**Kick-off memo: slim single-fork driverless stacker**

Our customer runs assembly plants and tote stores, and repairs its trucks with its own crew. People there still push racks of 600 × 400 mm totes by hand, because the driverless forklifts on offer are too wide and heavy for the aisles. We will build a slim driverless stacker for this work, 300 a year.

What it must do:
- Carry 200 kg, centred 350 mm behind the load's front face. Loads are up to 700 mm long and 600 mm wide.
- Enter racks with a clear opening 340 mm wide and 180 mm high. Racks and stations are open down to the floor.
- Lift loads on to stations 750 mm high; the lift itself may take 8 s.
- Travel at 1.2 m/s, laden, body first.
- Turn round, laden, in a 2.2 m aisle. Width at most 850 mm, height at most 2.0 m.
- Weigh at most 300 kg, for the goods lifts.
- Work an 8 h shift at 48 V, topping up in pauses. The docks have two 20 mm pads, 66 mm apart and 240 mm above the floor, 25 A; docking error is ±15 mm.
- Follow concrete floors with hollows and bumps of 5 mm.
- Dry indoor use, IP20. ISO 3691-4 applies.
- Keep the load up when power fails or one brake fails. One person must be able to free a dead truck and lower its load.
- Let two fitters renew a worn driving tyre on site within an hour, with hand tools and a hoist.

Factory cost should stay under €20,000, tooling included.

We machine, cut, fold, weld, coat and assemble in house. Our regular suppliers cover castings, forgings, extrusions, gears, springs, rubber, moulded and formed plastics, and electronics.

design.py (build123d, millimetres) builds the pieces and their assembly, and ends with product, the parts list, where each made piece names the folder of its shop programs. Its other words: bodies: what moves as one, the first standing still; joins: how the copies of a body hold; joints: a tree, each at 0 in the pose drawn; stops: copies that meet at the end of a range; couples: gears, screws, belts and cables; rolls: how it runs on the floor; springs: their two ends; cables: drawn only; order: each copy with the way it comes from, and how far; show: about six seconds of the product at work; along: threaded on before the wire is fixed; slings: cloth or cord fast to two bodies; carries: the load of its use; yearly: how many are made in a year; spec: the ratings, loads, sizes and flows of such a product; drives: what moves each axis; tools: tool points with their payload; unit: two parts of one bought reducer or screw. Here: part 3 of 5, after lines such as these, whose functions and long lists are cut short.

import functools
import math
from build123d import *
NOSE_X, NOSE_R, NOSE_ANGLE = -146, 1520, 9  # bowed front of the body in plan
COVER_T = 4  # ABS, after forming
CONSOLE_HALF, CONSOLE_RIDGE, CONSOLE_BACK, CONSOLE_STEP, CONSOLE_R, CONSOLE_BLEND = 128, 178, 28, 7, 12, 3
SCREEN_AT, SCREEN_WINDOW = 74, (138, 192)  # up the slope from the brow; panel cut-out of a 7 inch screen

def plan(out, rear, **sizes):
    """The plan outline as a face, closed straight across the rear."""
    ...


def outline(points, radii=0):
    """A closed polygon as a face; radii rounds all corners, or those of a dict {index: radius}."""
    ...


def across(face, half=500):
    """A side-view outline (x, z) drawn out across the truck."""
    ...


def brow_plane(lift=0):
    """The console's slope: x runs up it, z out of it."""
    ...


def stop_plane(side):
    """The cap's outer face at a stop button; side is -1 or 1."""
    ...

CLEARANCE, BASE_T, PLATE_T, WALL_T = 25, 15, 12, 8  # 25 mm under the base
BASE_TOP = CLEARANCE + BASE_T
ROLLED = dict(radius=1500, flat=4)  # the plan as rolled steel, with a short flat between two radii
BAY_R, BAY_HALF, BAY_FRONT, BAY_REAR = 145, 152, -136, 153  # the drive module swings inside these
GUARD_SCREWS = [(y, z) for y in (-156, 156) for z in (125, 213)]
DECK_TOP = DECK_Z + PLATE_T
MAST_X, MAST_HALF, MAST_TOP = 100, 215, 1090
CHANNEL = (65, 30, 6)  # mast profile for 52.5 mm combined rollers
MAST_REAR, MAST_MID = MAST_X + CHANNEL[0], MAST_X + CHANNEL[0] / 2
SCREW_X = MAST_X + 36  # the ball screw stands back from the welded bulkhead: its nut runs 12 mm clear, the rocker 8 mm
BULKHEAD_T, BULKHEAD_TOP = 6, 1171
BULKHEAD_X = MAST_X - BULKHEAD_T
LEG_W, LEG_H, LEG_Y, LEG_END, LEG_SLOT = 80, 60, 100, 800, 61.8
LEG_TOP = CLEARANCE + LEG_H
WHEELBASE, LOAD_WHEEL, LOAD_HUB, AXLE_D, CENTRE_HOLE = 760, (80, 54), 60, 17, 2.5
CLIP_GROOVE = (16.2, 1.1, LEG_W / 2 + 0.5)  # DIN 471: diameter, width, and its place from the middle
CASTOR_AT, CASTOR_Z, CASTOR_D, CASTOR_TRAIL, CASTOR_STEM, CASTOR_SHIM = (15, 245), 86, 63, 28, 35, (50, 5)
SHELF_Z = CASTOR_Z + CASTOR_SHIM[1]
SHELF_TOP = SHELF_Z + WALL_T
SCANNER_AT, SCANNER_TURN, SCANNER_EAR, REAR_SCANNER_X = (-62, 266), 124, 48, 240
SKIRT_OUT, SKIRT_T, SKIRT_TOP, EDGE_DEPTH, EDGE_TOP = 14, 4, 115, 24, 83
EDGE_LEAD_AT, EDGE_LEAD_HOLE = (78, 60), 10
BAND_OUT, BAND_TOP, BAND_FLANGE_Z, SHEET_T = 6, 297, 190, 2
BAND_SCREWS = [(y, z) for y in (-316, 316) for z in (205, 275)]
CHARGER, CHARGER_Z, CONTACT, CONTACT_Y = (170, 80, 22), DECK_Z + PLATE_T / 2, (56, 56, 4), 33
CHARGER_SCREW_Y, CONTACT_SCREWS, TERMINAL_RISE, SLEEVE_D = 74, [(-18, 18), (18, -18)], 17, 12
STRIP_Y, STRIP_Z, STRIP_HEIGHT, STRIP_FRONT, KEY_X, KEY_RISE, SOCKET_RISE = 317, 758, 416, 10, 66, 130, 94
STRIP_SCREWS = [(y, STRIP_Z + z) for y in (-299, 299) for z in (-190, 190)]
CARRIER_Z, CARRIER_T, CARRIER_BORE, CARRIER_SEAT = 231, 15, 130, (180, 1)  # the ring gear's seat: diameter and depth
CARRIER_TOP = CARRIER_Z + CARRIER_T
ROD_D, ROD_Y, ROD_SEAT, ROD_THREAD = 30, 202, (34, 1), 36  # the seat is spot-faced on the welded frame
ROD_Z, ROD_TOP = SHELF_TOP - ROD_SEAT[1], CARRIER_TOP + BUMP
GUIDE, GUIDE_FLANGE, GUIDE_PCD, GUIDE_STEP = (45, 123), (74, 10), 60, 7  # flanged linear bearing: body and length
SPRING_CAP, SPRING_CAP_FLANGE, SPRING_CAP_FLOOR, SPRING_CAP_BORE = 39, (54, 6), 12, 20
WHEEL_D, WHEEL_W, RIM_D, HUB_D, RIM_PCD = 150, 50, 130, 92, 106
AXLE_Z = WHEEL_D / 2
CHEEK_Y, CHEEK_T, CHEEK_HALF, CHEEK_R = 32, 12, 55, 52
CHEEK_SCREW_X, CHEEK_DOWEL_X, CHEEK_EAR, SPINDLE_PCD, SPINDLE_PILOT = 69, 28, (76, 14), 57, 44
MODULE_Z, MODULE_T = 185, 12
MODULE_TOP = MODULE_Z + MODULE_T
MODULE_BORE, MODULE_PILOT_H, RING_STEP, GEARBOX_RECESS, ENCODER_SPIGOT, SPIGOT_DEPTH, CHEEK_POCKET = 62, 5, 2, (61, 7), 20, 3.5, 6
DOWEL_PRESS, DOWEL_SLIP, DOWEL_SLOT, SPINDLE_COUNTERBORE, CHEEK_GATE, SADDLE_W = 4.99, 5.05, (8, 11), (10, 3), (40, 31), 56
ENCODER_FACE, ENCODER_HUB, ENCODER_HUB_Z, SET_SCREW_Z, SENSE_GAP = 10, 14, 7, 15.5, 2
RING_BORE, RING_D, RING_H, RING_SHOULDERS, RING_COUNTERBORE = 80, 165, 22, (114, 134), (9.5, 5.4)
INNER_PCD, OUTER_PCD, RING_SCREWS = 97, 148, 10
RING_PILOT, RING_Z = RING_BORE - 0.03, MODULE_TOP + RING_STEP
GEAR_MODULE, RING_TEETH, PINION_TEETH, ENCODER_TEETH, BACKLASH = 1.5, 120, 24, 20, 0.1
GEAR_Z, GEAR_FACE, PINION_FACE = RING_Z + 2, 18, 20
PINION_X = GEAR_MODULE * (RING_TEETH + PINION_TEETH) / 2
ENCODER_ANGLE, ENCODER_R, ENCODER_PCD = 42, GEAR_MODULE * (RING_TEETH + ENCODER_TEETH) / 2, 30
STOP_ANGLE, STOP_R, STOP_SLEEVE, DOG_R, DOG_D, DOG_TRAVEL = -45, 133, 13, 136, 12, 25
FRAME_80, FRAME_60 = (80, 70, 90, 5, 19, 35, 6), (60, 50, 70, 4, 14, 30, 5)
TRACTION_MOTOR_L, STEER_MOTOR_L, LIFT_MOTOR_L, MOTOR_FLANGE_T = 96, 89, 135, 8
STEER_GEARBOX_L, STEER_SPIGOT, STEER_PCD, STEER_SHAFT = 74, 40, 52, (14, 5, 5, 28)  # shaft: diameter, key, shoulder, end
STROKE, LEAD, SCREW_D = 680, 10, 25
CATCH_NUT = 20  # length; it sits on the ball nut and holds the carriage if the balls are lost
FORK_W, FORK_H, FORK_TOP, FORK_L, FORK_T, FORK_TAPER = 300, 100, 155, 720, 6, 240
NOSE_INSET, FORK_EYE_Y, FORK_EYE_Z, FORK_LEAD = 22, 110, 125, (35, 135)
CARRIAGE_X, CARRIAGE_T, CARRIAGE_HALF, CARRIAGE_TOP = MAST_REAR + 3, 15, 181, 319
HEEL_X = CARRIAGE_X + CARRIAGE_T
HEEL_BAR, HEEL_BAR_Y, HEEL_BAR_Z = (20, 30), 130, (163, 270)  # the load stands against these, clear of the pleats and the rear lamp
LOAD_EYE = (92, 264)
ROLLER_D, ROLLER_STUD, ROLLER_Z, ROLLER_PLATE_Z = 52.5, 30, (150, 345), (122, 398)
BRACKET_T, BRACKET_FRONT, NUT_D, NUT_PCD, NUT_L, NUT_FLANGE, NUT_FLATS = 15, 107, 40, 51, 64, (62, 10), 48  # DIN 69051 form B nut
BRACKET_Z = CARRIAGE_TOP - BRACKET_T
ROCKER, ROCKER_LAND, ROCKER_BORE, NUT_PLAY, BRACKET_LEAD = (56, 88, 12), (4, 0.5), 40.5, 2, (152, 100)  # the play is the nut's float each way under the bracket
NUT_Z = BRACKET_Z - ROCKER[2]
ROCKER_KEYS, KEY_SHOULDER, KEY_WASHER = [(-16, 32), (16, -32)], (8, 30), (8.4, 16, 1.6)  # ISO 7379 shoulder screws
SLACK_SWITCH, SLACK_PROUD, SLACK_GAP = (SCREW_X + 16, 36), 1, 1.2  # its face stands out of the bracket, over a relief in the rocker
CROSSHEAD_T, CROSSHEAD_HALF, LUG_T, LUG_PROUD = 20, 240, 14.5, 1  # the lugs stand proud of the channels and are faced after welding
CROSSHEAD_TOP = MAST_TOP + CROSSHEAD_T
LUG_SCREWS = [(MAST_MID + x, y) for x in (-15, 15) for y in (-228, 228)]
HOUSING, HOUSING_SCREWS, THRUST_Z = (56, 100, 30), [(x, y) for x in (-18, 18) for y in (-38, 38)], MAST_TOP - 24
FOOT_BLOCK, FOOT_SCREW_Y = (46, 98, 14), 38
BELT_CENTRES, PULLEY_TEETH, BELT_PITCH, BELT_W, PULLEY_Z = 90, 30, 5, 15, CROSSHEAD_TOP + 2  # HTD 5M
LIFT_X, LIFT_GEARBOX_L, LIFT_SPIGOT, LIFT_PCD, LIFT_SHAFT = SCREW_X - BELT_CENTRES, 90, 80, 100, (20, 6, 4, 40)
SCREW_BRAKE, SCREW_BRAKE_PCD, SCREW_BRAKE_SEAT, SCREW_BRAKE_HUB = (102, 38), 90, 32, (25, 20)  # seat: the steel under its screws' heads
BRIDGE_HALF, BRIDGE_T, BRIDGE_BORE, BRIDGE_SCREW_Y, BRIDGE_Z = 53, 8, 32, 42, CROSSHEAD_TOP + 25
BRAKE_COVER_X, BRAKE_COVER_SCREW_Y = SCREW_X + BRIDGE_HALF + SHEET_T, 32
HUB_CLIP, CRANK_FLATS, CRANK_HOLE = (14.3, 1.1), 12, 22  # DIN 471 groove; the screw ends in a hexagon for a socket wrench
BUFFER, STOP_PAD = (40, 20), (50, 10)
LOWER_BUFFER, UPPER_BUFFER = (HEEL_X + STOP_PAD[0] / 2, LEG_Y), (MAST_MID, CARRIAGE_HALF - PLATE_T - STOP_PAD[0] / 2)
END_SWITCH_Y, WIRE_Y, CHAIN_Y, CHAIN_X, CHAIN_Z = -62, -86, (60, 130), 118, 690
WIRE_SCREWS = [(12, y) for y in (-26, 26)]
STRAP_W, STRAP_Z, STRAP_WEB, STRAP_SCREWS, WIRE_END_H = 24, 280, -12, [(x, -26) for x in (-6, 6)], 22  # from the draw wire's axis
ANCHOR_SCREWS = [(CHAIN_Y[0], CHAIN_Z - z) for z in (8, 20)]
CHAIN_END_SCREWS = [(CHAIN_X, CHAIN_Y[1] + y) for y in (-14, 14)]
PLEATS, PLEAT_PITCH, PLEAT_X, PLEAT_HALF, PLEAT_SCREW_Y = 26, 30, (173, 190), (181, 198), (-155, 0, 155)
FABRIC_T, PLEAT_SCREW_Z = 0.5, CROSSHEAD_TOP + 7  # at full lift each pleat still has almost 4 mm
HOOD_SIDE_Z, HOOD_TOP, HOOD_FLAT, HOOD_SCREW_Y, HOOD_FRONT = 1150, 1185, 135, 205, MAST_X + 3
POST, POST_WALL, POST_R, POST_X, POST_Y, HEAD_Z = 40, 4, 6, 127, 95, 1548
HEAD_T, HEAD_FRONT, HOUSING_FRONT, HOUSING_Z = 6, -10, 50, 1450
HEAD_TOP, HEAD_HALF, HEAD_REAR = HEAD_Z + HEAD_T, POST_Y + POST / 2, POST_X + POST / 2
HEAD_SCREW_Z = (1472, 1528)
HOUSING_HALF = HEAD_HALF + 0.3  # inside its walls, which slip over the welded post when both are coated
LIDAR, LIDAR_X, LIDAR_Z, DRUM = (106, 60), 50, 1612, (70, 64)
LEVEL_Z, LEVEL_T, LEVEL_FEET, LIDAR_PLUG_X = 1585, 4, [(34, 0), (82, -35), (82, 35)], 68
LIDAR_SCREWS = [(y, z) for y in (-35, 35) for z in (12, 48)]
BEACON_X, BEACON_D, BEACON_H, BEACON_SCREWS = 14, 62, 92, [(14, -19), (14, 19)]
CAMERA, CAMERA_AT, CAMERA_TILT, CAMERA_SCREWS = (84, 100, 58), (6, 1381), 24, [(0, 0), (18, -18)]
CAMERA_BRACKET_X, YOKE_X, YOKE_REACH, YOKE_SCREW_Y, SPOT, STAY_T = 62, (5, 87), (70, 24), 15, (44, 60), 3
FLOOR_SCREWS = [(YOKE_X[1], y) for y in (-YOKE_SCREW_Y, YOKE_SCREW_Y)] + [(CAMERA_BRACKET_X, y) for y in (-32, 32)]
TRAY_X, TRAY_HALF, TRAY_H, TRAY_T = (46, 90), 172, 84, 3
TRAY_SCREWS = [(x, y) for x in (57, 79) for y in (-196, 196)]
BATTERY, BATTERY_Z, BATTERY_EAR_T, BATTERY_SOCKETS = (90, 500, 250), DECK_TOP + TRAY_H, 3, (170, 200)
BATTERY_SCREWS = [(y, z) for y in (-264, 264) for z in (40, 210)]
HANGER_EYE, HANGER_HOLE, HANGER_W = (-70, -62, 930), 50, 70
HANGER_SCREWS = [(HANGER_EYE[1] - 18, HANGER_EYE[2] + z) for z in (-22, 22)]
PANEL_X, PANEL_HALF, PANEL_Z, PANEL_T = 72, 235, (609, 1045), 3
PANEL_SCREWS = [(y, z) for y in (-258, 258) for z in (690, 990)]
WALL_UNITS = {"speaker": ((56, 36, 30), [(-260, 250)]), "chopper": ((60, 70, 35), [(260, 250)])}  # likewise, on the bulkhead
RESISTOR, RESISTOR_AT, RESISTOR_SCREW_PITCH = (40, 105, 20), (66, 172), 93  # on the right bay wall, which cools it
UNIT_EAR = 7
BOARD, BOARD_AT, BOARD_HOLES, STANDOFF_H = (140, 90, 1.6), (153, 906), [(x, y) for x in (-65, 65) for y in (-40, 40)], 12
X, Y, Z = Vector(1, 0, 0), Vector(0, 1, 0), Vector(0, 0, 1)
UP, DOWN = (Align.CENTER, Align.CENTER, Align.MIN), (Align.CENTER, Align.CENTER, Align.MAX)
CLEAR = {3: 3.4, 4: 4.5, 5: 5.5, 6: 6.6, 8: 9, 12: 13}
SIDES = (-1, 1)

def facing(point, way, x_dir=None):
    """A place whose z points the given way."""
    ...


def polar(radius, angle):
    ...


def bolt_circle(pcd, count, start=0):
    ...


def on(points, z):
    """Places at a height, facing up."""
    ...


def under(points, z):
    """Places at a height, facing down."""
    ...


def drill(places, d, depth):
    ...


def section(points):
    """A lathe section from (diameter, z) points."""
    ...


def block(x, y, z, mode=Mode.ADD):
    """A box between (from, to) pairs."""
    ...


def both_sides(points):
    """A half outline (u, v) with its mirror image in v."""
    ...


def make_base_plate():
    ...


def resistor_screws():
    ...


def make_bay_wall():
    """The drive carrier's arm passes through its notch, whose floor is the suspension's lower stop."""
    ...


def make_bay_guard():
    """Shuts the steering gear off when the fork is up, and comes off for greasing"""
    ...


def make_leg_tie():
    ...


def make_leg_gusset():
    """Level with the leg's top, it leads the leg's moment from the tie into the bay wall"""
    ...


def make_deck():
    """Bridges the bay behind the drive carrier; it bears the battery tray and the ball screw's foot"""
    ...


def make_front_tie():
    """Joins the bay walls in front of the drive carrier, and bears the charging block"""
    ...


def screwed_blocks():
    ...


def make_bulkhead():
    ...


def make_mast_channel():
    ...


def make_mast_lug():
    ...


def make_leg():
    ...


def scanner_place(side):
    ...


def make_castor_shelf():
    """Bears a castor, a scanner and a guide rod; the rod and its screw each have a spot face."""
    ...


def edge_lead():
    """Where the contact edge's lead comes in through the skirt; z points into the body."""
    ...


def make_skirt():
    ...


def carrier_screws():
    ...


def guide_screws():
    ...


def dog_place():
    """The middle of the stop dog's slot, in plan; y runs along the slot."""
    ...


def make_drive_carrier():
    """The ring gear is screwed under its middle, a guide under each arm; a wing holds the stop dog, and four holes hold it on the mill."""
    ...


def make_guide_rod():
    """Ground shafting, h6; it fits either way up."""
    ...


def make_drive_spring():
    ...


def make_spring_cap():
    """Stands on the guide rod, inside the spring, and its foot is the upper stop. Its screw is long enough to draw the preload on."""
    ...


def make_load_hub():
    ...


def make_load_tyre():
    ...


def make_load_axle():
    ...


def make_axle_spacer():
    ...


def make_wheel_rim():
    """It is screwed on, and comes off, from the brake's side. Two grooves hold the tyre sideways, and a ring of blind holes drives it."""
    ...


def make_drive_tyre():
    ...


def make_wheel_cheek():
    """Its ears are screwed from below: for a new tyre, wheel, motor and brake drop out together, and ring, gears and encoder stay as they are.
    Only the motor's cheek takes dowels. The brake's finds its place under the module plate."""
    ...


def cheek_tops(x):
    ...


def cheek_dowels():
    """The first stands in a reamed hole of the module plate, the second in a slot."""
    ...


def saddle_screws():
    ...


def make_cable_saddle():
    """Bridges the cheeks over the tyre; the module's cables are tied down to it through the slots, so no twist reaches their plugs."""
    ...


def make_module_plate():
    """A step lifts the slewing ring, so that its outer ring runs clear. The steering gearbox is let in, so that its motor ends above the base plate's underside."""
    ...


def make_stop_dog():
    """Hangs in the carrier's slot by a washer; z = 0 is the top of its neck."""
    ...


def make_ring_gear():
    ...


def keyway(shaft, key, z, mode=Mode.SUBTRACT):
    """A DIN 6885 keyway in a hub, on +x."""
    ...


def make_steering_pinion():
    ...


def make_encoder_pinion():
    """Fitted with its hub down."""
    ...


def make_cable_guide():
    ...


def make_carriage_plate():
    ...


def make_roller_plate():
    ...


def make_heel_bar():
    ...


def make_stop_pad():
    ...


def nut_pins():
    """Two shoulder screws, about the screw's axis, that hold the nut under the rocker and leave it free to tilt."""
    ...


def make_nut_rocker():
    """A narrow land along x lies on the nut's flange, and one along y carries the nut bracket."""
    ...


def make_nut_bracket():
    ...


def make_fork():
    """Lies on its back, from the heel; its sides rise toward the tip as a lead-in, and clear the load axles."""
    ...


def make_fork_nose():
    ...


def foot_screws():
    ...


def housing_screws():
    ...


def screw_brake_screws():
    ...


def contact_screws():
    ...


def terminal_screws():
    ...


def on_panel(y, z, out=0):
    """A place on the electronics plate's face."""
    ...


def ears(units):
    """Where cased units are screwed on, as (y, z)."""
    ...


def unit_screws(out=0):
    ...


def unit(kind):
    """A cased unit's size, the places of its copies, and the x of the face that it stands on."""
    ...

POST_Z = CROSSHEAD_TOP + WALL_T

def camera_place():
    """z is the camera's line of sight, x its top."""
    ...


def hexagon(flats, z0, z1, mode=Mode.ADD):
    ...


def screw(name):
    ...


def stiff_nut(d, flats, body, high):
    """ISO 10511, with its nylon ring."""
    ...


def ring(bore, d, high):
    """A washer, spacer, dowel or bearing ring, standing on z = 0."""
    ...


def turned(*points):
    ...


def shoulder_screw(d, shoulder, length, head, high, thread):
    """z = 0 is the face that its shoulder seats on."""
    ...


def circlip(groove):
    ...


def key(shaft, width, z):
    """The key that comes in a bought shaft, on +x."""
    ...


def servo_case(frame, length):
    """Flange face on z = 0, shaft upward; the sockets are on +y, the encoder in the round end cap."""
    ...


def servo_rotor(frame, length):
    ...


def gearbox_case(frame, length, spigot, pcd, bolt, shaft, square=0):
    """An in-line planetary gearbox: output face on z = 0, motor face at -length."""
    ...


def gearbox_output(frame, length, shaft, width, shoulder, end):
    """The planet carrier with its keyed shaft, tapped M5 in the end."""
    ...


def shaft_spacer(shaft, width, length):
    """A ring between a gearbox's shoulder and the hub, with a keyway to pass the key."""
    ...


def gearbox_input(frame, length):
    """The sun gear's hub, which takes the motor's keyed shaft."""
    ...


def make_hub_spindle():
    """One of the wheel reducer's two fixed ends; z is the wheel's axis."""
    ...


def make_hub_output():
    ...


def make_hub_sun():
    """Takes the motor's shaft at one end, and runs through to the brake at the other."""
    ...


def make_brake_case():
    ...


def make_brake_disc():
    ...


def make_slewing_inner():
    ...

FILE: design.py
def make_slewing_outer():
    with BuildPart() as outer:
        revolve(section([(118.06, 0), (RING_D - 0.02, 0), (RING_D - 0.02, RING_H), (118.06, RING_H), (118.06, 16.03), (128.12, 11), (118.06, 5.97)]), Axis.Z)
        drill(under(bolt_circle(OUTER_PCD, RING_SCREWS), 0), CLEAR[5], RING_H)
        drill(under(bolt_circle(OUTER_PCD, RING_SCREWS), 0), *RING_COUNTERBORE)
    return outer.part


def make_encoder_case():
    with BuildPart() as case:
        revolve(section([(0, -40), (38, -40), (38, 0), (19.97, 0), (19.97, 6), (6.04, 6), (6.04, -10), (17, -10), (17, -16.1), (0, -16.1)]), Axis.Z)
        drill(on(bolt_circle(ENCODER_PCD, 3), 0), 3, 6)
    return case.part


def make_encoder_shaft():
    with BuildPart() as shaft:
        revolve(section([(0, -16.05), (16, -16.05), (16, -10.05), (5.98, -10.05), (5.98, 20), (0, 20)]), Axis.Z)
        block((2.5, 4), (-3, 3), (10, 20), Mode.SUBTRACT)
    return shaft.part


PULLEY_D, PULLEY_H = round(PULLEY_TEETH * BELT_PITCH / math.pi - 1.14, 1), BELT_W + 6
PULLEY_TOP, FOOT_BEARING_Z, SCREW_BRAKE_Z = PULLEY_Z + PULLEY_H, DECK_TOP + 2, BRIDGE_Z + BRIDGE_T
HUB_TOP, SCREW_TOP = SCREW_BRAKE_Z + SCREW_BRAKE_HUB[1], SCREW_BRAKE_Z + SCREW_BRAKE[1] - 2


def make_ball_screw():
    """Stands in its place; the ends are machined by its maker."""
    foot, (groove, width), neck = FOOT_BEARING_Z + 10, HUB_CLIP, HUB_TOP + 4
    with BuildPart() as shaft:
        revolve(section([(0, foot - 10), (16, foot - 10), (17.012, foot - 9.5), (17.012, foot), (22, foot), (SCREW_D, foot + 1.5),
            (SCREW_D, THRUST_Z), (20, THRUST_Z), (20, PULLEY_Z), (14.99, PULLEY_Z), (14.99, HUB_TOP), (groove, HUB_TOP), (groove, HUB_TOP + width),
            (14.99, HUB_TOP + width), (14.99, neck - 0.5), (14, neck), (0, neck)]), Axis.Z)
        key(15, 5, (PULLEY_Z + 2, HUB_TOP - 3))
        hexagon(CRANK_FLATS, neck, SCREW_TOP)
    return shaft.part


def make_ball_nut():
    """Its flange is at the bottom, under z = 0, with its flats toward bulkhead and carriage plate; its maker fixes the catch nut on top."""
    d, t = NUT_FLANGE
    with BuildPart() as part:
        revolve(section([(SCREW_D + 0.06, -t), (d, -t), (d, 0), (NUT_D - 0.03, 0), (NUT_D - 0.03, NUT_L - t - 1), (NUT_D - 2, NUT_L - t),
            (NUT_D - 2, NUT_L - t + CATCH_NUT), (SCREW_D + 0.06, NUT_L - t + CATCH_NUT)]), Axis.Z)
        block((-NUT_FLATS / 2, NUT_FLATS / 2), (-d, d), (-t, NUT_L + CATCH_NUT), Mode.INTERSECT)
        drill(on([polar(NUT_PCD / 2, a) for a in (45, 90, 135, 225, 270, 315)], 0), CLEAR[6], t)
    return part.part


def make_screw_brake():
    """Its own friction flange is at the bottom; a socket wrench passes through its bore."""
    (d, high), bore = SCREW_BRAKE, SCREW_BRAKE_HUB[0] + 0.06
    with BuildPart() as case:
        revolve(section([(bore, 0), (d, 0), (d, high - 1), (d - 2, high), (bore, high), (bore, 12.05), (78, 12.05), (78, 4.95), (bore, 4.95)]), Axis.Z)
        drill(on(screw_brake_screws(), high), CLEAR[5], high)
        drill(on(screw_brake_screws(), high), 9.5, high - SCREW_BRAKE_SEAT)
    return case.part


def make_screw_brake_hub():
    """Keyed to the screw; it reaches down to the pulley, and carries the friction disc."""
    low, (d, top) = PULLEY_TOP - SCREW_BRAKE_Z, SCREW_BRAKE_HUB
    with BuildPart() as hub:
        revolve(section([(15, low), (d, low), (d, 5), (77, 5), (77, 12), (d, 12), (d, top), (15, top)]), Axis.Z)
        keyway(15, 5, (low, top))
    return hub.part


def pulley(shaft, width):
    with BuildPart() as wheel:
        with BuildSketch(Plane.XY.offset(2)):
            Circle(PULLEY_D / 2)
            with PolarLocations(PULLEY_D / 2 - 0.6, PULLEY_TEETH):
                Circle(1.55, mode=Mode.SUBTRACT)
        extrude(amount=PULLEY_H - 4)
        with Locations((0, 0, 0), (0, 0, PULLEY_H - 2)):
            Cylinder(PULLEY_D / 2 + 3.5, 2, align=UP)
        drill([Pos(0, 0, PULLEY_H)], shaft, PULLEY_H)
        keyway(shaft, width, (0, PULLEY_H))
    return wheel.part


def make_belt():
    with BuildPart() as belt:
        with BuildSketch():
            SlotCenterToCenter(BELT_CENTRES, PULLEY_D + 3.4)
            SlotCenterToCenter(BELT_CENTRES, PULLEY_D, mode=Mode.SUBTRACT)
        extrude(amount=BELT_W)
    return belt.part


def make_roller_stud():
    """A combined roller's weld-in stud, with the side roller in its head, which is set 0.2 mm off the web; z = 0 is the roller plate's outer face."""
    web = MAST_HALF - CHANNEL[2] - CARRIAGE_HALF
    with BuildPart() as stud:
        revolve(section([(0, -6), (ROLLER_STUD - 2, -6), (ROLLER_STUD, -5), (ROLLER_STUD, 0), (40, 0), (40, 5.4), (30, 5.4), (30, 25), (0, 25)]), Axis.Z)
        with Locations((0, 0, web - 0.2 - 9)):
            Cylinder(9, 15, rotation=(0, 90, 0))
    return stud.part


def make_carrier_guide():
    (d, high), (flange_d, t), bore = GUIDE, GUIDE_FLANGE, ROD_D + 0.06
    with BuildPart() as guide:
        revolve(section([(bore, 0), (flange_d, 0), (flange_d, t), (d, t), (d, high), (bore + 1, high), (bore, high - 0.5)]), Axis.Z)
        drill(on(bolt_circle(GUIDE_PCD, 4, 45), t), CLEAR[6], t)
    return guide.part


def make_castor_fork():
    """The swivel axis is z, on the floor; the wheel trails toward +x."""
    axle = CASTOR_D / 2
    with BuildPart() as fork:
        revolve(section([(20.06, CASTOR_Z - 8.05), (62, CASTOR_Z - 8.05), (62, CASTOR_Z - 22), (41, CASTOR_Z - 22), (41, CASTOR_Z - 16),
            (20.06, CASTOR_Z - 16)]), Axis.Z)
        leg = outline([(-24, CASTOR_Z - 20), (CASTOR_TRAIL - 8, axle - 11), (CASTOR_TRAIL + 14, axle - 11), (CASTOR_TRAIL + 12, axle + 14),
            (24, CASTOR_Z - 20)], {1: 10, 2: 10})
        for s in SIDES:
            add(Pos(0, s * 18.5, 0) * across(leg, 2))
        with Locations((CASTOR_TRAIL, 0, axle)):
            Cylinder(5, 46, rotation=(90, 0, 0))
    return fork.part


# ---------------------------------------------------------------- sensors, lamps and electrics
def barrel_sensor(wall):
    """M12 x 1; the sensing face is on z = 0, and its lock nut stands behind the wall."""
    with BuildPart() as sensor:
        Cylinder(6, 40, align=DOWN)
        hexagon(17, -wall - 4, -wall)
    return sensor.part


def make_slack_switch():
    """M8 x 1; it looks down at the rocker, and its lock nut stands on the nut bracket, at z = 0."""
    face = -BRACKET_T - SLACK_PROUD
    with BuildPart() as sensor:
        revolve(section([(0, face), (8, face), (8, face + 30), (0, face + 30)]), Axis.Z)
        hexagon(13, 0, 4)
    return sensor.part


def make_draw_wire():
    with BuildPart() as case:
        block((-22, 22), (-32, 32), (0, 3))
        block((-22, 22), (-20, 20), (3, 50))
        Cylinder(5, 58, align=UP)
        drill(on(WIRE_SCREWS, 3), CLEAR[4], 3)
    return case.part


def make_wire_end():
    """A swivel with the wire's rubber stop on it; its stud is under z = 0."""
    return turned((0, -9), (4, -9), (4, 0), (8, 0), (8, WIRE_END_H - 8), (12, WIRE_END_H - 8), (12, WIRE_END_H - 2), (8, WIRE_END_H), (0, WIRE_END_H))


def make_chain_anchor():
    """The energy chain's fixed end, in its place on the bulkhead."""
    wide = (CHAIN_Y[0] - 9, CHAIN_Y[0] + 9)
    with BuildPart() as anchor:
        block((MAST_X, MAST_X + 4), wide, (CHAIN_Z - 27, CHAIN_Z))
        block((MAST_X, CHAIN_X + 9), wide, (CHAIN_Z, CHAIN_Z + 20))
        drill([facing((MAST_X + 4, y, z), X) for y, z in ANCHOR_SCREWS], CLEAR[4], 4)
    return anchor.part


def make_chain_end():
    """The energy chain's moving end, in its place under the nut bracket."""
    top = CARRIAGE_TOP - BRACKET_T
    with BuildPart() as end:
        block((CHAIN_X - 9, CHAIN_X + 9), (CHAIN_Y[1] - 20, CHAIN_Y[1] + 20), (top - 10, top))
        drill(on(CHAIN_END_SCREWS, top), CLEAR[4], 10)
    return end.part


def make_scanner():
    with BuildPart() as scanner:
        with BuildSketch():
            RectangleRounded(80, 80, 16)
        extrude(amount=34)
        with BuildSketch():
            SlotCenterToCenter(2 * SCANNER_EAR, 14, rotation=90)
        extrude(amount=4)
        revolve(section([(0, 34), (58, 34), (74, 68), (76, 68), (76, 78), (72, 80), (0, 80)]), Axis.Z)
        drill(on([(0, s * SCANNER_EAR) for s in SIDES], 4), CLEAR[5], 4)
    return scanner.part


def make_contact_edge():
    with BuildPart() as edge:
        with BuildSketch(Plane.XY.offset(CLEARANCE + 2)) as strip:
            add(plan(SKIRT_OUT + SKIRT_T + EDGE_DEPTH, BULKHEAD_X - 2, **ROLLED))
            fillet(strip.vertices().group_by(Axis.X)[-1], EDGE_DEPTH - 2)
        extrude(amount=EDGE_TOP - CLEARANCE - 2)
        fillet([e for e in edge.edges() if e.bounding_box().size.Z < 1], 12)
        extrude(plan(SKIRT_OUT + SKIRT_T, MAST_REAR, **ROLLED), 100, Z, mode=Mode.SUBTRACT)
    return edge.part


def make_pleated_cover():
    """Coated fabric, folded round both sides, with a steel frame at each end."""
    bottom, valley = CARRIAGE_TOP + 4, PLEAT_X[0]
    top = bottom + PLEATS * PLEAT_PITCH

    def folds(inset, front):
        rims = [outline(both_sides([(x, PLEAT_HALF[k % 2] - inset) for x in (front, PLEAT_X[k % 2] - inset)])) for k in range(2 * PLEATS + 1)]
        return Solid.make_loft([Pos(0, 0, bottom + k * PLEAT_PITCH / 2) * rim.outer_wire() for k, rim in enumerate(rims)], ruled=True)

    wide = (-PLEAT_HALF[0], PLEAT_HALF[0])
    with BuildPart() as cover:
        add(folds(0, CARRIAGE_X + 1))
        add(folds(FABRIC_T * math.hypot(1, 2 * (PLEAT_X[1] - valley) / PLEAT_PITCH), CARRIAGE_X), mode=Mode.SUBTRACT)
        block((CARRIAGE_X + 1, HEEL_X + 2), wide, (bottom - 2, bottom))
        block((HEEL_X, HEEL_X + 2), wide, (CARRIAGE_TOP - 42, bottom))
        block((MAST_REAR + SHEET_T, valley), wide, (top, top + 2))
        block((MAST_REAR + SHEET_T, MAST_REAR + SHEET_T + 2), wide, (top, PLEAT_SCREW_Z + 8))
        drill([facing((HEEL_X + 2, y, CARRIAGE_TOP - 32), X) for y in PLEAT_SCREW_Y] + [facing((MAST_REAR + SHEET_T + 2, y,
            PLEAT_SCREW_Z), X) for y in PLEAT_SCREW_Y[::2]], CLEAR[5], 2)
    return cover.part


def make_battery():
    """Its back is on x = 0, and it stands on z = 0."""
    (deep, wide, high), (y, z) = BATTERY, BATTERY_SOCKETS
    with BuildPart() as pack:
        with BuildSketch(), Locations((-deep / 2, 0)):
            RectangleRounded(deep, wide, 8)
        extrude(amount=high)
        for _, ear in BATTERY_SCREWS[:2]:
            block((-BATTERY_EAR_T, 0), (-wide / 2 - 26, wide / 2 + 26), (ear - 20, ear + 20))
        for s in SIDES:
            block((-deep - 14, -deep), (s * y - 25, s * y + 25), (z - 20, z + 20))  # power and charging sockets
        drill([facing((0, *p), X) for p in BATTERY_SCREWS], CLEAR[6], BATTERY_EAR_T)
    return pack.part


@functools.cache
def panel_unit(kind):
    """A cased unit with two screwing ears, keyed sockets on its face and underside, and fins if it runs warm."""
    wide, high, deep = unit(kind)[0]
    with BuildPart() as case:
        block((-wide / 2, wide / 2), (-high / 2, high / 2), (0, deep - 6))
        fillet(case.edges().filter_by(Axis.Z), 4)
        block((-wide / 2 + 5, wide / 2 - 5), (-high / 2 - 2 * UNIT_EAR, high / 2 + 2 * UNIT_EAR), (0, 2))
        block((-wide / 2 + 5, wide / 2 - 5), (-high / 2 + 4, -high / 2 + 20), (0, deep))
        for s in SIDES:
            block((s * 7, s * (wide / 2 - 3)), (-high / 2 - 6, 0), (6, 24))
        if kind in ("drive", "converter", "computer", "chopper"):
            with Locations((0, 12, deep - 6)), GridLocations(9, 1, wide // 10, 1):
                Box(2.5, high - 34, 6, align=UP)
        drill(on([(0, s * (high / 2 + UNIT_EAR)) for s in SIDES], 2), CLEAR[4], 2)
    return case.part


def make_braking_resistor():
    """A wire-wound resistor in a finned aluminium case, with a foot at each end."""
    wide, long, high = RESISTOR
    with BuildPart() as case:
        block((-wide / 2, wide / 2), (-long / 2, long / 2), (0, 2))
        block((-wide / 2, wide / 2), (12 - long / 2, long / 2 - 12), (0, high))
        with Locations((0, 0, high)), GridLocations(8, 1, 4, 1):
            Box(3, long, 3, align=DOWN, mode=Mode.SUBTRACT)
        drill(on([(0, s * RESISTOR_SCREW_PITCH / 2) for s in SIDES], 2), CLEAR[4], 2)
    return case.part


def make_screen():
    """Its bezel lies on z = 0; four clamps hook into its sides behind the panel."""
    high, wide = SCREEN_WINDOW
    with BuildPart() as screen:
        with BuildSketch():
            RectangleRounded(high + 8, wide + 8, 8)
        extrude(amount=5)
        chamfer(screen.edges().group_by(Axis.Z)[-1], 2)
        block((-45, 45), (-78, 78), (4.4, 5), Mode.SUBTRACT)
        with BuildSketch():
            RectangleRounded(high - 1.5, wide - 1.5, 6)
        extrude(amount=-28)
        with Locations(*screen_clamps()):
            Box(10, 8, 4, mode=Mode.SUBTRACT)
    return screen.part


def screen_clamps():
    """The slots in the screen's sides; y points outward."""
    return [Pos(x, s * (SCREEN_WINDOW[1] - 1.5) / 2, -18) * Rot(0, 0, 90 - 90 * s) for s in SIDES for x in (-40, 40)]


def make_screen_clamp():
    """Comes with the screen; its screw is run up against the panel, whatever that one's thickness."""
    with BuildPart() as clamp:
        block((-5, 5), (-4, 0), (-2, 2))
        block((-6, 6), (0, 10), (-6, 4))
        with Locations((0, 5.5, 0)):
            add(turned((0, -16), (7, -16), (7, -13), (4, -13), (4, 18 - COVER_T), (0, 18 - COVER_T)))
    return clamp.part


def panel_switch(head):
    """A 22 mm panel device: head is its section above the panel."""
    with BuildPart() as switch:
        revolve(section([(0, -46), (20, -46), (20, -16), (22, -16), (22, 0), *head]), Axis.Z)
    return switch.part


def make_stop_button():
    return panel_switch([(30, 0), (30, 8), (22, 8), (22, 12), (40, 14), (40, 20), (35, 25), (20, 27), (18, 25.5), (0, 25.5)])


def make_key_switch():
    with BuildPart() as switch:
        add(panel_switch([(32, 0), (32, 4), (28, 7), (18, 7), (18, 5), (0, 5)]))
        block((-1.2, 1.2), (-6, 6), (0, 5), Mode.SUBTRACT)
    return switch.part


def make_service_socket():
    return panel_switch([(28, 0), (28, 3), (26, 6), (0, 6)])


def make_release_switch():
    """Held one way, it opens the traction brake; the other way, both lift brakes. It springs back to the middle."""
    with BuildPart() as switch:
        add(panel_switch([(30, 0), (30, 5), (26, 7), (0, 7)]))
        block((-3, 3), (-12, 12), (7, 16))
    return switch.part


def make_isolator():
    with BuildPart() as switch:
        add(panel_switch([(36, 0), (36, 5), (32, 8), (0, 8)]))
        block((-4, 4), (-15, 15), (8, 18))
    return switch.part


def make_lidar_base():
    size, high = LIDAR
    with BuildPart() as base:
        with BuildSketch():
            RectangleRounded(size, size, 10)
        extrude(amount=high)
        chamfer(base.edges().group_by(Axis.Z)[-1], 4)
        with Locations((LIDAR_PLUG_X - LIDAR_X, 0)):
            Cylinder(8, 20, align=DOWN)
        drill([facing((size / 2, y, z), X) for y, z in LIDAR_SCREWS], 5, 10)
    return base.part


def make_beacon_base():
    with BuildPart() as base:
        Cylinder(BEACON_D / 2, 26, align=DOWN)
        drill(on(BEACON_SCREWS, 0), 4, 12)
    return base.part


def make_beacon_lens():
    with BuildPart() as dome:
        revolve(Plane.XZ * outline([(0, -26), (BEACON_D / 2, -26), (BEACON_D / 2, -BEACON_H), (0, -BEACON_H)], {2: 24}), Axis.Z)
    return dome.part


def make_camera():
    with BuildPart() as camera:
        Box(*CAMERA)
        fillet(camera.edges().filter_by(Axis.Y), 6)
        drill(on([(16, -28), (16, 28), (-16, 0)], CAMERA[2] / 2), 22, 2)
        drill([facing((x, s * CAMERA[1] / 2, z), Y * s) for x, z in CAMERA_SCREWS for s in SIDES], 5, 10)
    return camera.part


def make_spot_lamp():
    with BuildPart() as lamp:
        Box(SPOT[0], SPOT[1], SPOT[0])
        fillet(lamp.edges().filter_by(Axis.Y), 5)
        drill([Pos(0, 0, SPOT[0] / 2)], 30, 3)
        drill([facing((0, s * SPOT[1] / 2, 0), Y * s) for s in SIDES], 5, 10)
    return lamp.part


# ---------------------------------------------------------------- places
WHEEL = facing((0, 0, AXLE_Z), Y, -X)
CHEEKS = [facing((0, s * CHEEK_Y, AXLE_Z), Y * s, X * -s) for s in SIDES]
TRACTION_MOTOR = WHEEL * Pos(0, 0, -CHEEK_Y - CHEEK_T)
BRAKE = WHEEL * Pos(0, 0, CHEEK_Y + CHEEK_T)

STEER_FACE_Z = MODULE_Z + GEARBOX_RECESS[1]
STEER_GEARBOX = Pos(PINION_X, 0, STEER_FACE_Z)
STEER_MOTOR = STEER_GEARBOX * Pos(0, 0, -STEER_GEARBOX_L)
PINION_TURN, ENCODER_TURN = Rot(0, 0, 180 / PINION_TEETH), Rot(0, 0, 180 / ENCODER_TEETH)
ENCODER = Pos(*polar(ENCODER_R, ENCODER_ANGLE), MODULE_Z) * Rot(0, 0, ENCODER_ANGLE)
PINION_TOP = GEAR_Z + PINION_FACE
LIFT_GEARBOX = Pos(LIFT_X, 0, MAST_TOP) * Rot(0, 0, 90)
LIFT_MOTOR = LIFT_GEARBOX * Pos(0, 0, -LIFT_GEARBOX_L)
LOAD_WHEELS = [facing((WHEELBASE, s * LEG_Y, LOAD_WHEEL[0] / 2), Y) for s in SIDES]
CASTORS = [Pos(CASTOR_AT[0], s * CASTOR_AT[1], 0) for s in SIDES]
RODS = [(0, s * ROD_Y) for s in SIDES]
ROLLERS = [facing((MAST_MID, s * CARRIAGE_HALF, z), Y * s) for s in SIDES for z in ROLLER_Z]
STRIPS = [facing((0, s * STRIP_Y, STRIP_Z), Y * -s, X) for s in SIDES]
KEY_SWITCH, ISOLATOR = (strip * facing((KEY_X, -KEY_RISE, 0), -Z) for strip in STRIPS)
SERVICE_SOCKET, RELEASE_SWITCH = (strip * facing((KEY_X, -SOCKET_RISE, 0), -Z) for strip in STRIPS)
CHARGING = facing((NOSE_X - CHARGER[2], 0, CHARGER_Z), -X, -Y)
SCREEN = brow_plane(CONSOLE_STEP).location * Pos(SCREEN_AT, 0, 0)
STOPS = [stop_plane(s).location for s in SIDES]
LAMP_BOARD = on_panel(*BOARD_AT, STANDOFF_H - PANEL_T)
YOKES = [Pos(YOKE_X[0], 0, HEAD_TOP), Pos(YOKE_X[1], 0, HOUSING_Z) * Rot(0, 180, 0)]
SPOTS = [yoke * Pos(-YOKE_REACH[0], 0, YOKE_REACH[1]) * Rot(0, turn, 0) for yoke, turn in zip(YOKES, (-135, -45))]
NOSE_AT = HEEL_X + FORK_L - NOSE_INSET
END_SWITCH_Z = [CARRIAGE_TOP - BRACKET_T / 2 + z for z in (0, STROKE)]
END_SWITCH_X, SADDLE_Z = BRACKET_FRONT - SENSE_GAP, MODULE_Z - CHEEK_GATE[1]
SCANNERS = [*(scanner_place(s) for s in SIDES), Pos(REAR_SCANNER_X, 0, BASE_TOP)]
DOG, HANGER = Pos(0, 0, CARRIER_TOP) * dog_place(), facing(HANGER_EYE, -Y, X)
BRIDGE, DRAW_WIRE, WIRE_END = Pos(SCREW_X, 0, BRIDGE_Z), facing((SCREW_X, WIRE_Y, MAST_TOP), -Z), Pos(SCREW_X, WIRE_Y, STRAP_Z)
BRAKING_RESISTOR = facing((RESISTOR_AT[0], BAY_HALF + WALL_T, RESISTOR_AT[1]), Y, -X)
LOWER_BUFFERS, UPPER_BUFFERS = ([(x, s * y) for s in SIDES] for x, y in (LOWER_BUFFER, UPPER_BUFFER))
TERMINALS = [CHARGING * p for p in under(terminal_screws(), -CHARGER[2])]
FLIP = Rot(180, 0, 0)


def rearward(x, points):
    return [facing((x, y, z), X) for y, z in points]


def forward(x, points):
    return [facing((x, y, z), -X) for y, z in points]


# name: standard, places. Screws in metal that have no lock nut go in with medium threadlocker.
SCREWS = {
    "Rod screw": ("ISO4762 M12x30", under(RODS, SHELF_Z + ROD_SEAT[1])),
    "Guide screw": ("ISO4762 M6x16", under(guide_screws(), CARRIER_Z + GUIDE_STEP - GUIDE_FLANGE[1])),
    "Spring cap screw": ("ISO4762 M12x45", on(RODS, ROD_TOP + SPRING_CAP_FLOOR)),
    "Rim screw": ("ISO10642 M5x55", [WHEEL * p for p in on(bolt_circle(RIM_PCD, 6), WHEEL_W / 2)]),
    "Spindle screw": ("ISO7380 M5x16", [c * p for c in CHEEKS for p in on(bolt_circle(SPINDLE_PCD, 6), CHEEK_T - SPIGOT_DEPTH - SPINDLE_COUNTERBORE[1])]),
    "Flange screw": ("ISO4762 M5x20", [c * p for c in CHEEKS for p in on(bolt_circle(FRAME_80[2], 4, 45), CHEEK_T + MOTOR_FLANGE_T)]),
    "Cheek screw": ("ISO4762 M6x25", under(cheek_tops(CHEEK_SCREW_X), MODULE_Z - CHEEK_EAR[1])),
    "Saddle screw": ("ISO7380 M3x10", on(saddle_screws(), SADDLE_Z + STAY_T)),
    "Stop pin": ("ISO4762 M10x25", on([polar(STOP_R, STOP_ANGLE)], MODULE_TOP + STOP_SLEEVE)),
    "Steering gearbox screw": ("ISO10642 M5x16", [STEER_GEARBOX * p for p in on(bolt_circle(STEER_PCD, 4, 45), MODULE_TOP - STEER_FACE_Z)]),
    "Steering motor screw": ("ISO4762 M4x16", [STEER_MOTOR * p for p in under(bolt_circle(FRAME_60[2], 4, 45), -MOTOR_FLANGE_T)]),
    "Encoder screw": ("ISO10642 M3x16", [ENCODER * p for p in on(bolt_circle(ENCODER_PCD, 3), MODULE_T)]),
    "Encoder set screw": ("ISO4026 M4x6", [ENCODER * ENCODER_TURN * facing((8.5, 0, SET_SCREW_Z), X)]),
    "Shaft end screw": ("ISO7380 M5x16", [Pos(PINION_X, 0, PINION_TOP + 2), Pos(LIFT_X, 0, PULLEY_TOP + 2), DOG * Pos(0, 0, 2)]),
    "Inner ring screw": ("ISO4762 M5x30", on(bolt_circle(INNER_PCD, RING_SCREWS), RING_Z + RING_H - RING_COUNTERBORE[1])),
    "Outer ring screw": ("ISO4762 M5x25", under(bolt_circle(OUTER_PCD, RING_SCREWS), RING_Z + RING_COUNTERBORE[1])),
    "Carrier screw": ("ISO4762 M6x25", on(carrier_screws(), CARRIER_TOP + SHEET_T)),
    "Guard screw": ("ISO7380 M4x8", rearward(BAY_REAR + SHEET_T, GUARD_SCREWS)),
    "Chain anchor screw": ("ISO7380 M4x10", rearward(MAST_X + 4, ANCHOR_SCREWS)),
    "Chain end screw": ("ISO7380 M4x16", under(CHAIN_END_SCREWS, BRACKET_Z - 10)),
    "Foot housing screw": ("ISO4762 M6x25", on([(SCREW_X, s * FOOT_SCREW_Y) for s in SIDES], DECK_TOP + FOOT_BLOCK[2] + 3)),
    "Draw-wire screw": ("ISO4762 M4x12", [DRAW_WIRE * p for p in on(WIRE_SCREWS, 3)]),
    "Strap screw": ("ISO4762 M4x10", [WIRE_END * p for p in on(STRAP_SCREWS, CARRIAGE_TOP - STRAP_Z + SHEET_T)]),
    "Screw brake screw": ("ISO4762 M5x40", [BRIDGE * p for p in on(screw_brake_screws(), BRIDGE_T + SCREW_BRAKE_SEAT)]),
    "Brake cover screw": ("ISO7380 M4x10", rearward(BRAKE_COVER_X, [(s * BRAKE_COVER_SCREW_Y, BRIDGE_Z + BRIDGE_T / 2) for s in SIDES])),
    "Bridge screw": ("ISO10642 M6x45", [BRIDGE * Pos(0, s * BRIDGE_SCREW_Y, BRIDGE_T) for s in SIDES]),
    "Crosshead screw": ("ISO4762 M8x35", on(housing_screws(), CROSSHEAD_TOP) + on(LUG_SCREWS, CROSSHEAD_TOP + 4)),
    "Lift gearbox screw": ("ISO4762 M6x35", [LIFT_GEARBOX * p for p in on(bolt_circle(LIFT_PCD, 4, 45), CROSSHEAD_T + 3)]),
    "Lift motor screw": ("ISO4762 M5x20", [LIFT_MOTOR * p for p in under(bolt_circle(FRAME_80[2], 4, 45), -MOTOR_FLANGE_T)]),
    "Tray screw": ("ISO4762 M6x12", on(TRAY_SCREWS, DECK_TOP + TRAY_T)),
    "Battery screw": ("ISO4762 M6x10", forward(BULKHEAD_X - BATTERY_EAR_T, [(y, BATTERY_Z + z) for y, z in BATTERY_SCREWS])),
    "Hanger screw": ("ISO7380 M5x8", forward(BULKHEAD_X - STAY_T, HANGER_SCREWS)),
    "Panel screw": ("ISO7380 M5x8", forward(BULKHEAD_X - PANEL_T, PANEL_SCREWS)),
    "Unit screw": ("ISO7380 M4x8", unit_screws(2)),
    "Wall unit screw": ("ISO7380 M4x8", forward(BULKHEAD_X - 2, ears(WALL_UNITS))),
    "Resistor screw": ("ISO7380 M4x8", [facing((x, BAY_HALF + WALL_T + 2, z), Y) for x, z in resistor_screws()]),
    "Board screw": ("ISO7380 M3x6", [LAMP_BOARD * p for p in on(BOARD_HOLES, BOARD[2])]),
    "Scanner screw": ("ISO4762 M5x12", [p * Pos(0, s * SCANNER_EAR, 4) for p in SCANNERS for s in SIDES]),
    "Band screw": ("ISO7380 M5x12", rearward(MAST_X, BAND_SCREWS)),
    "Contact screw": ("ISO10642 M5x20", [CHARGING * p for p in on(contact_screws(), 1)]),
    "Terminal screw": ("ISO10642 M5x35", [CHARGING * p for p in on(terminal_screws(), 1)]),
    "Charging block screw": ("ISO10642 M5x30", [CHARGING * Pos(s * CHARGER_SCREW_Y, 0) for s in SIDES]),
    "Strip screw": ("ISO7380 M5x8", forward(BULKHEAD_X - SHEET_T, STRIP_SCREWS)),
    "Cover screw": ("ISO7380 M5x12", [p * Pos(0, 0, BULKHEAD_T) for p in screwed_blocks()]),
    "Post screw": ("ISO4762 M6x20", on(foot_screws(), POST_Z)),
    "Hood screw": ("ISO7380 M5x10", rearward(MAST_REAR + SHEET_T, [(s * HOOD_SCREW_Y, MAST_TOP + CROSSHEAD_T / 2) for s in SIDES])),
    "Pleat screw": ("ISO7380 M5x12", rearward(MAST_REAR + SHEET_T + 2,
        [(y, PLEAT_SCREW_Z) for y in PLEAT_SCREW_Y[::2]]) + rearward(HEEL_X + 2, [(y, CARRIAGE_TOP - 32) for y in PLEAT_SCREW_Y])),
    "Head screw": ("ISO7380 M4x6", [facing((POST_X, s * (HOUSING_HALF + SHEET_T), z), Y * s) for s in SIDES for z in HEAD_SCREW_Z]),
    "Pivot screw": ("ISO4017 M5x40", on(LEVEL_FEET[:1], LEVEL_Z + LEVEL_T)),
    "Levelling screw": ("ISO4017 M5x45", on(LEVEL_FEET[1:], LEVEL_Z + LEVEL_T)),
    "Lidar screw": ("ISO7380 M5x12", rearward(LIDAR_X + LIDAR[0] / 2 + LEVEL_T, [(y, LIDAR_Z + z) for y, z in LIDAR_SCREWS])),
    "Beacon screw": ("ISO7380 M4x16", on([(BEACON_X + x, y) for x, y in BEACON_SCREWS], HEAD_TOP)),
    "Bracket screw": ("ISO7380 M4x8", [YOKES[0] * Pos(0, s * YOKE_SCREW_Y, STAY_T) for s in SIDES] + under(FLOOR_SCREWS, HOUSING_Z - STAY_T)),
    "Camera screw": ("ISO7380 M5x10", [camera_place() * facing((x, s * (CAMERA[1] / 2 + STAY_T), z), Y * s) for s in SIDES for x, z in CAMERA_SCREWS]),
    "Spot lamp screw": ("ISO7380 M5x10", [spot * facing((0, s * (SPOT[1] / 2 + STAY_T), 0), Y * s) for spot in SPOTS for s in SIDES]),
}


def screws(name):
    standard, places = SCREWS[name]
    return [place * screw(standard) for place in places]


def each(places, piece):
    return [place * piece for place in places]


def unit_copies(kind):
    _, places, x = unit(kind)
    return each([on_panel(y, z, PANEL_X - x) for y, z in places], panel_unit(kind))


if __name__ == "__main__":
    load_bearings = [w * Pos(0, 0, z) for w in LOAD_WHEELS for z in (-LOAD_WHEEL[1] / 2, LOAD_WHEEL[1] / 2 - 12)]
    thrust_bearings = [Pos(SCREW_X, 0, THRUST_Z + z) for z in (0, 14)]
    foot_bearing = Pos(SCREW_X, 0, FOOT_BEARING_Z)
    shelf_z = SHELF_Z + WALL_T / 2
    assembly = Compound(children=[
        make_base_plate(),  # Base plate-1
        *each([facing((0, y, 0), -Y, X) for y in (-BAY_HALF, BAY_HALF + WALL_T)], make_bay_wall()),  # Bay wall
        make_leg_tie(),  # Leg tie-1
        *each([Pos(0, 0, LEG_TOP - PLATE_T / 2) * f for f in (FLIP, Pos())], make_leg_gusset()),  # Leg gusset
        make_deck(),  # Deck-1
        make_front_tie(),  # Front tie-1
        make_bulkhead(),  # Bulkhead-1
        *each([Pos(MAST_MID, s * MAST_HALF, BASE_TOP) * Rot(0, 0, 90 + 90 * s) for s in SIDES], make_mast_channel()),  # Mast channel
        *each([Pos(MAST_MID, 0, MAST_TOP - LUG_T) * Rot(0, 0, 90 - 90 * s) for s in SIDES], make_mast_lug()),  # Mast lug
        *each([Pos(0, s * LEG_Y, CLEARANCE + LEG_H / 2) for s in SIDES], make_leg()),  # Leg
        *each([Pos(0, 0, shelf_z) * FLIP, Pos(0, 0, shelf_z)], make_castor_shelf()),  # Castor shelf
        make_skirt(),  # Skirt-1
        make_contact_edge(),  # Contact edge-1
        edge_lead() * turned((6, 0.2 - SKIRT_T), (EDGE_LEAD_HOLE, 0.2 - SKIRT_T), (EDGE_LEAD_HOLE, 0), (14, 0), (13, 2), (6, 2)),  # Skirt bush-1
        facing((BAY_REAR, 0, 0), X, Y) * make_bay_guard(),  # Bay guard-1

        *each(LOAD_WHEELS, make_load_hub()),  # Load hub
        *each(LOAD_WHEELS, make_load_tyre()),  # Load tyre
        *each(LOAD_WHEELS, make_load_axle()),  # Load axle
        *each(load_bearings, ring(17, 24.4, 12)),  # Load bearing inner
        *each(load_bearings, ring(24.5, 40, 12)),  # Load bearing outer
        *each([w * f * Pos(0, 0, LOAD_WHEEL[1] / 2) for w in LOAD_WHEELS for f in (FLIP, Pos())], make_axle_spacer()),  # Axle spacer
        *each([w * f * Pos(0, 0, CLIP_GROOVE[2] + 0.05) for w in LOAD_WHEELS for f in (FLIP, Pos())], circlip(CLIP_GROOVE[0])),  # Circlip
        *each([c * Pos(0, 0, CASTOR_Z) for c in CASTORS], turned((0, CASTOR_STEM), (12, CASTOR_STEM), (12, 0), (62, 0), (62, -8), (20, -8), (20, -16.05), (40, -16.05), (40, -21), (0, -21))),  # Castor stem
        *each(CASTORS, make_castor_fork()),  # Castor fork
        *each([c * facing((CASTOR_TRAIL, 0, CASTOR_D / 2), Y) for c in CASTORS], turned(*both_sides([(10.06, 16.4), (20, 16.4), (20, 14), (CASTOR_D - 6, 14), (CASTOR_D, 11)]))),  # Castor wheel
        *each([c * Pos(0, 0, CASTOR_Z) for c in CASTORS], ring(CLEAR[12], *CASTOR_SHIM)),  # Castor shim
        *each([c * Pos(0, 0, SHELF_TOP) for c in CASTORS], ring(13, 24, 2.5)),  # Castor washer
        *each([c * Pos(0, 0, SHELF_TOP + 2.5) for c in CASTORS], stiff_nut(12, 18, 10.8, 14.4)),  # Castor nut

        *each(on(RODS, (ROD_Z + ROD_TOP) / 2), make_guide_rod()),  # Guide rod
        make_drive_carrier(),  # Drive carrier-1
        *each(under(RODS, CARRIER_Z + GUIDE_STEP), make_carrier_guide()),  # Carrier guide
        *each(on(RODS, CARRIER_TOP), make_drive_spring()),  # Drive spring
        *each(on(RODS, ROD_TOP), make_spring_cap()),  # Spring cap
        WHEEL * make_wheel_rim(),  # Wheel rim-1
        WHEEL * make_drive_tyre(),  # Drive tyre-1
        *each([WHEEL * FLIP, WHEEL], make_hub_spindle()),  # Hub reducer spindle
        WHEEL * make_hub_output(),  # Hub reducer output-1
        WHEEL * make_hub_sun(),  # Hub reducer sun-1
        *each(CHEEKS, make_wheel_cheek()),  # Wheel cheek
        *each(on(cheek_dowels(), MODULE_Z - 10), turned((0, 0), (4.2, 0), (5.012, 0.6), (5.012, 19.4), (4.2, 20), (0, 20))),  # Cheek dowel
        TRACTION_MOTOR * servo_case(FRAME_80, TRACTION_MOTOR_L),  # Traction motor-1
        TRACTION_MOTOR * servo_rotor(FRAME_80, TRACTION_MOTOR_L),  # Traction rotor-1
        BRAKE * make_brake_case(),  # Brake-1
        BRAKE * make_brake_disc(),  # Brake disc-1
        Pos(0, 0, MODULE_Z) * make_module_plate(),  # Module plate-1
        Pos(0, 0, SADDLE_Z) * make_cable_saddle(),  # Cable saddle-1
        Pos(0, 0, RING_Z) * make_slewing_inner(),  # Slewing ring inner-1
        Pos(0, 0, RING_Z) * make_slewing_outer(),  # Slewing ring outer-1
        Pos(0, 0, GEAR_Z) * make_ring_gear(),  # Ring gear-1
        STEER_GEARBOX * gearbox_case(FRAME_60, STEER_GEARBOX_L, STEER_SPIGOT, STEER_PCD, 5, 14),  # Steering gearbox-1
        STEER_GEARBOX * PINION_TURN * gearbox_output(FRAME_60, STEER_GEARBOX_L, *STEER_SHAFT),  # Steering gearbox output-1
        STEER_MOTOR * gearbox_input(FRAME_60, STEER_GEARBOX_L),  # Steering gearbox input-1
        STEER_MOTOR * servo_case(FRAME_60, STEER_MOTOR_L),  # Steering motor-1
        STEER_MOTOR * servo_rotor(FRAME_60, STEER_MOTOR_L),  # Steering rotor-1
        STEER_GEARBOX * PINION_TURN * Pos(0, 0, STEER_SHAFT[2]) * shaft_spacer(*STEER_SHAFT[:2], GEAR_Z - STEER_FACE_Z - STEER_SHAFT[2]),  # Pinion spacer-1
        Pos(PINION_X, 0, GEAR_Z) * PINION_TURN * make_steering_pinion(),  # Steering pinion-1
        ENCODER * make_encoder_case(),  # Steering encoder-1
        ENCODER * ENCODER_TURN * make_encoder_shaft(),  # Steering encoder shaft-1
        ENCODER * ENCODER_TURN * Pos(0, 0, ENCODER_HUB_Z + ENCODER_HUB + ENCODER_FACE) * FLIP * make_encoder_pinion(),  # Encoder pinion-1
        Pos(*polar(STOP_R, STOP_ANGLE), MODULE_TOP) * ring(10.5, 16, STOP_SLEEVE),  # Stop sleeve-1
        DOG * make_stop_dog(),  # Stop dog-1
        Pos(0, 0, CARRIER_TOP) * make_cable_guide(),  # Cable guide-1
        Pos(0, 0, CARRIER_TOP) * turned((52, -4), (64, -4), (66, 0), (60, 0), (60, SHEET_T), (68, SHEET_T), (66, 7), (54, 7), (50, 3), (50, -2)),  # Grommet-1
        *each([Pos(PINION_X, 0, PINION_TOP), Pos(LIFT_X, 0, PULLEY_TOP), DOG], ring(5.3, 25, 2)),  # Shaft end washer

        make_carriage_plate(),  # Carriage plate-1
        *each([facing((0, y, 0), -Y, X) for y in (PLATE_T - CARRIAGE_HALF, CARRIAGE_HALF)], make_roller_plate()),  # Roller plate
        make_nut_bracket(),  # Nut bracket-1
        *each(on([(HEEL_X + HEEL_BAR[0] / 2, s * HEEL_BAR_Y) for s in SIDES], HEEL_BAR_Z[0]), make_heel_bar()),  # Heel bar
        *each(on(LOWER_BUFFERS, LEG_TOP + BUFFER[1]) + under(UPPER_BUFFERS, MAST_TOP - BUFFER[1] - STROKE), make_stop_pad()),  # Stop pad
        Pos(HEEL_X, 0, FORK_TOP) * FLIP * make_fork(),  # Fork-1
        facing((NOSE_AT, 0, 0), X, Y) * make_fork_nose(),  # Fork nose-1
        *each(ROLLERS, make_roller_stud()),  # Roller stud
        *each(ROLLERS, turned((30.06, 5.5), (ROLLER_D - 3, 5.5), (ROLLER_D, 7), (ROLLER_D, 21), (ROLLER_D - 3, 22.5), (30.06, 22.5))),  # Roller
        *each(rearward(NOSE_AT + FORK_T, [(s * FORK_EYE_Y, FORK_EYE_Z) for s in SIDES]), barrel_sensor(FORK_T)),  # Tip sensor
        *each(rearward(HEEL_X - 1, [LOAD_EYE]), barrel_sensor(CARRIAGE_T - 1)),  # Load sensor
        make_chain_anchor(),  # Chain anchor-1
        make_chain_end(),  # Chain end-1
        Pos(*SLACK_SWITCH, CARRIAGE_TOP) * make_slack_switch(),  # Slack switch-1
        Pos(SCREW_X, 0, NUT_Z) * make_nut_rocker(),  # Nut rocker-1
        *each([Pos(SCREW_X, 0) * p for p in under(nut_pins(), NUT_Z + ROCKER_LAND[1])], shoulder_screw(5, 6, 12, 10, 4.5, 9.5)),  # Ball nut screw
        *each([Pos(SCREW_X, 0) * p for p in on(ROCKER_KEYS, BRACKET_Z - ROCKER_LAND[1])], shoulder_screw(6, *KEY_SHOULDER, 13, 5.5, 11)),  # Rocker key
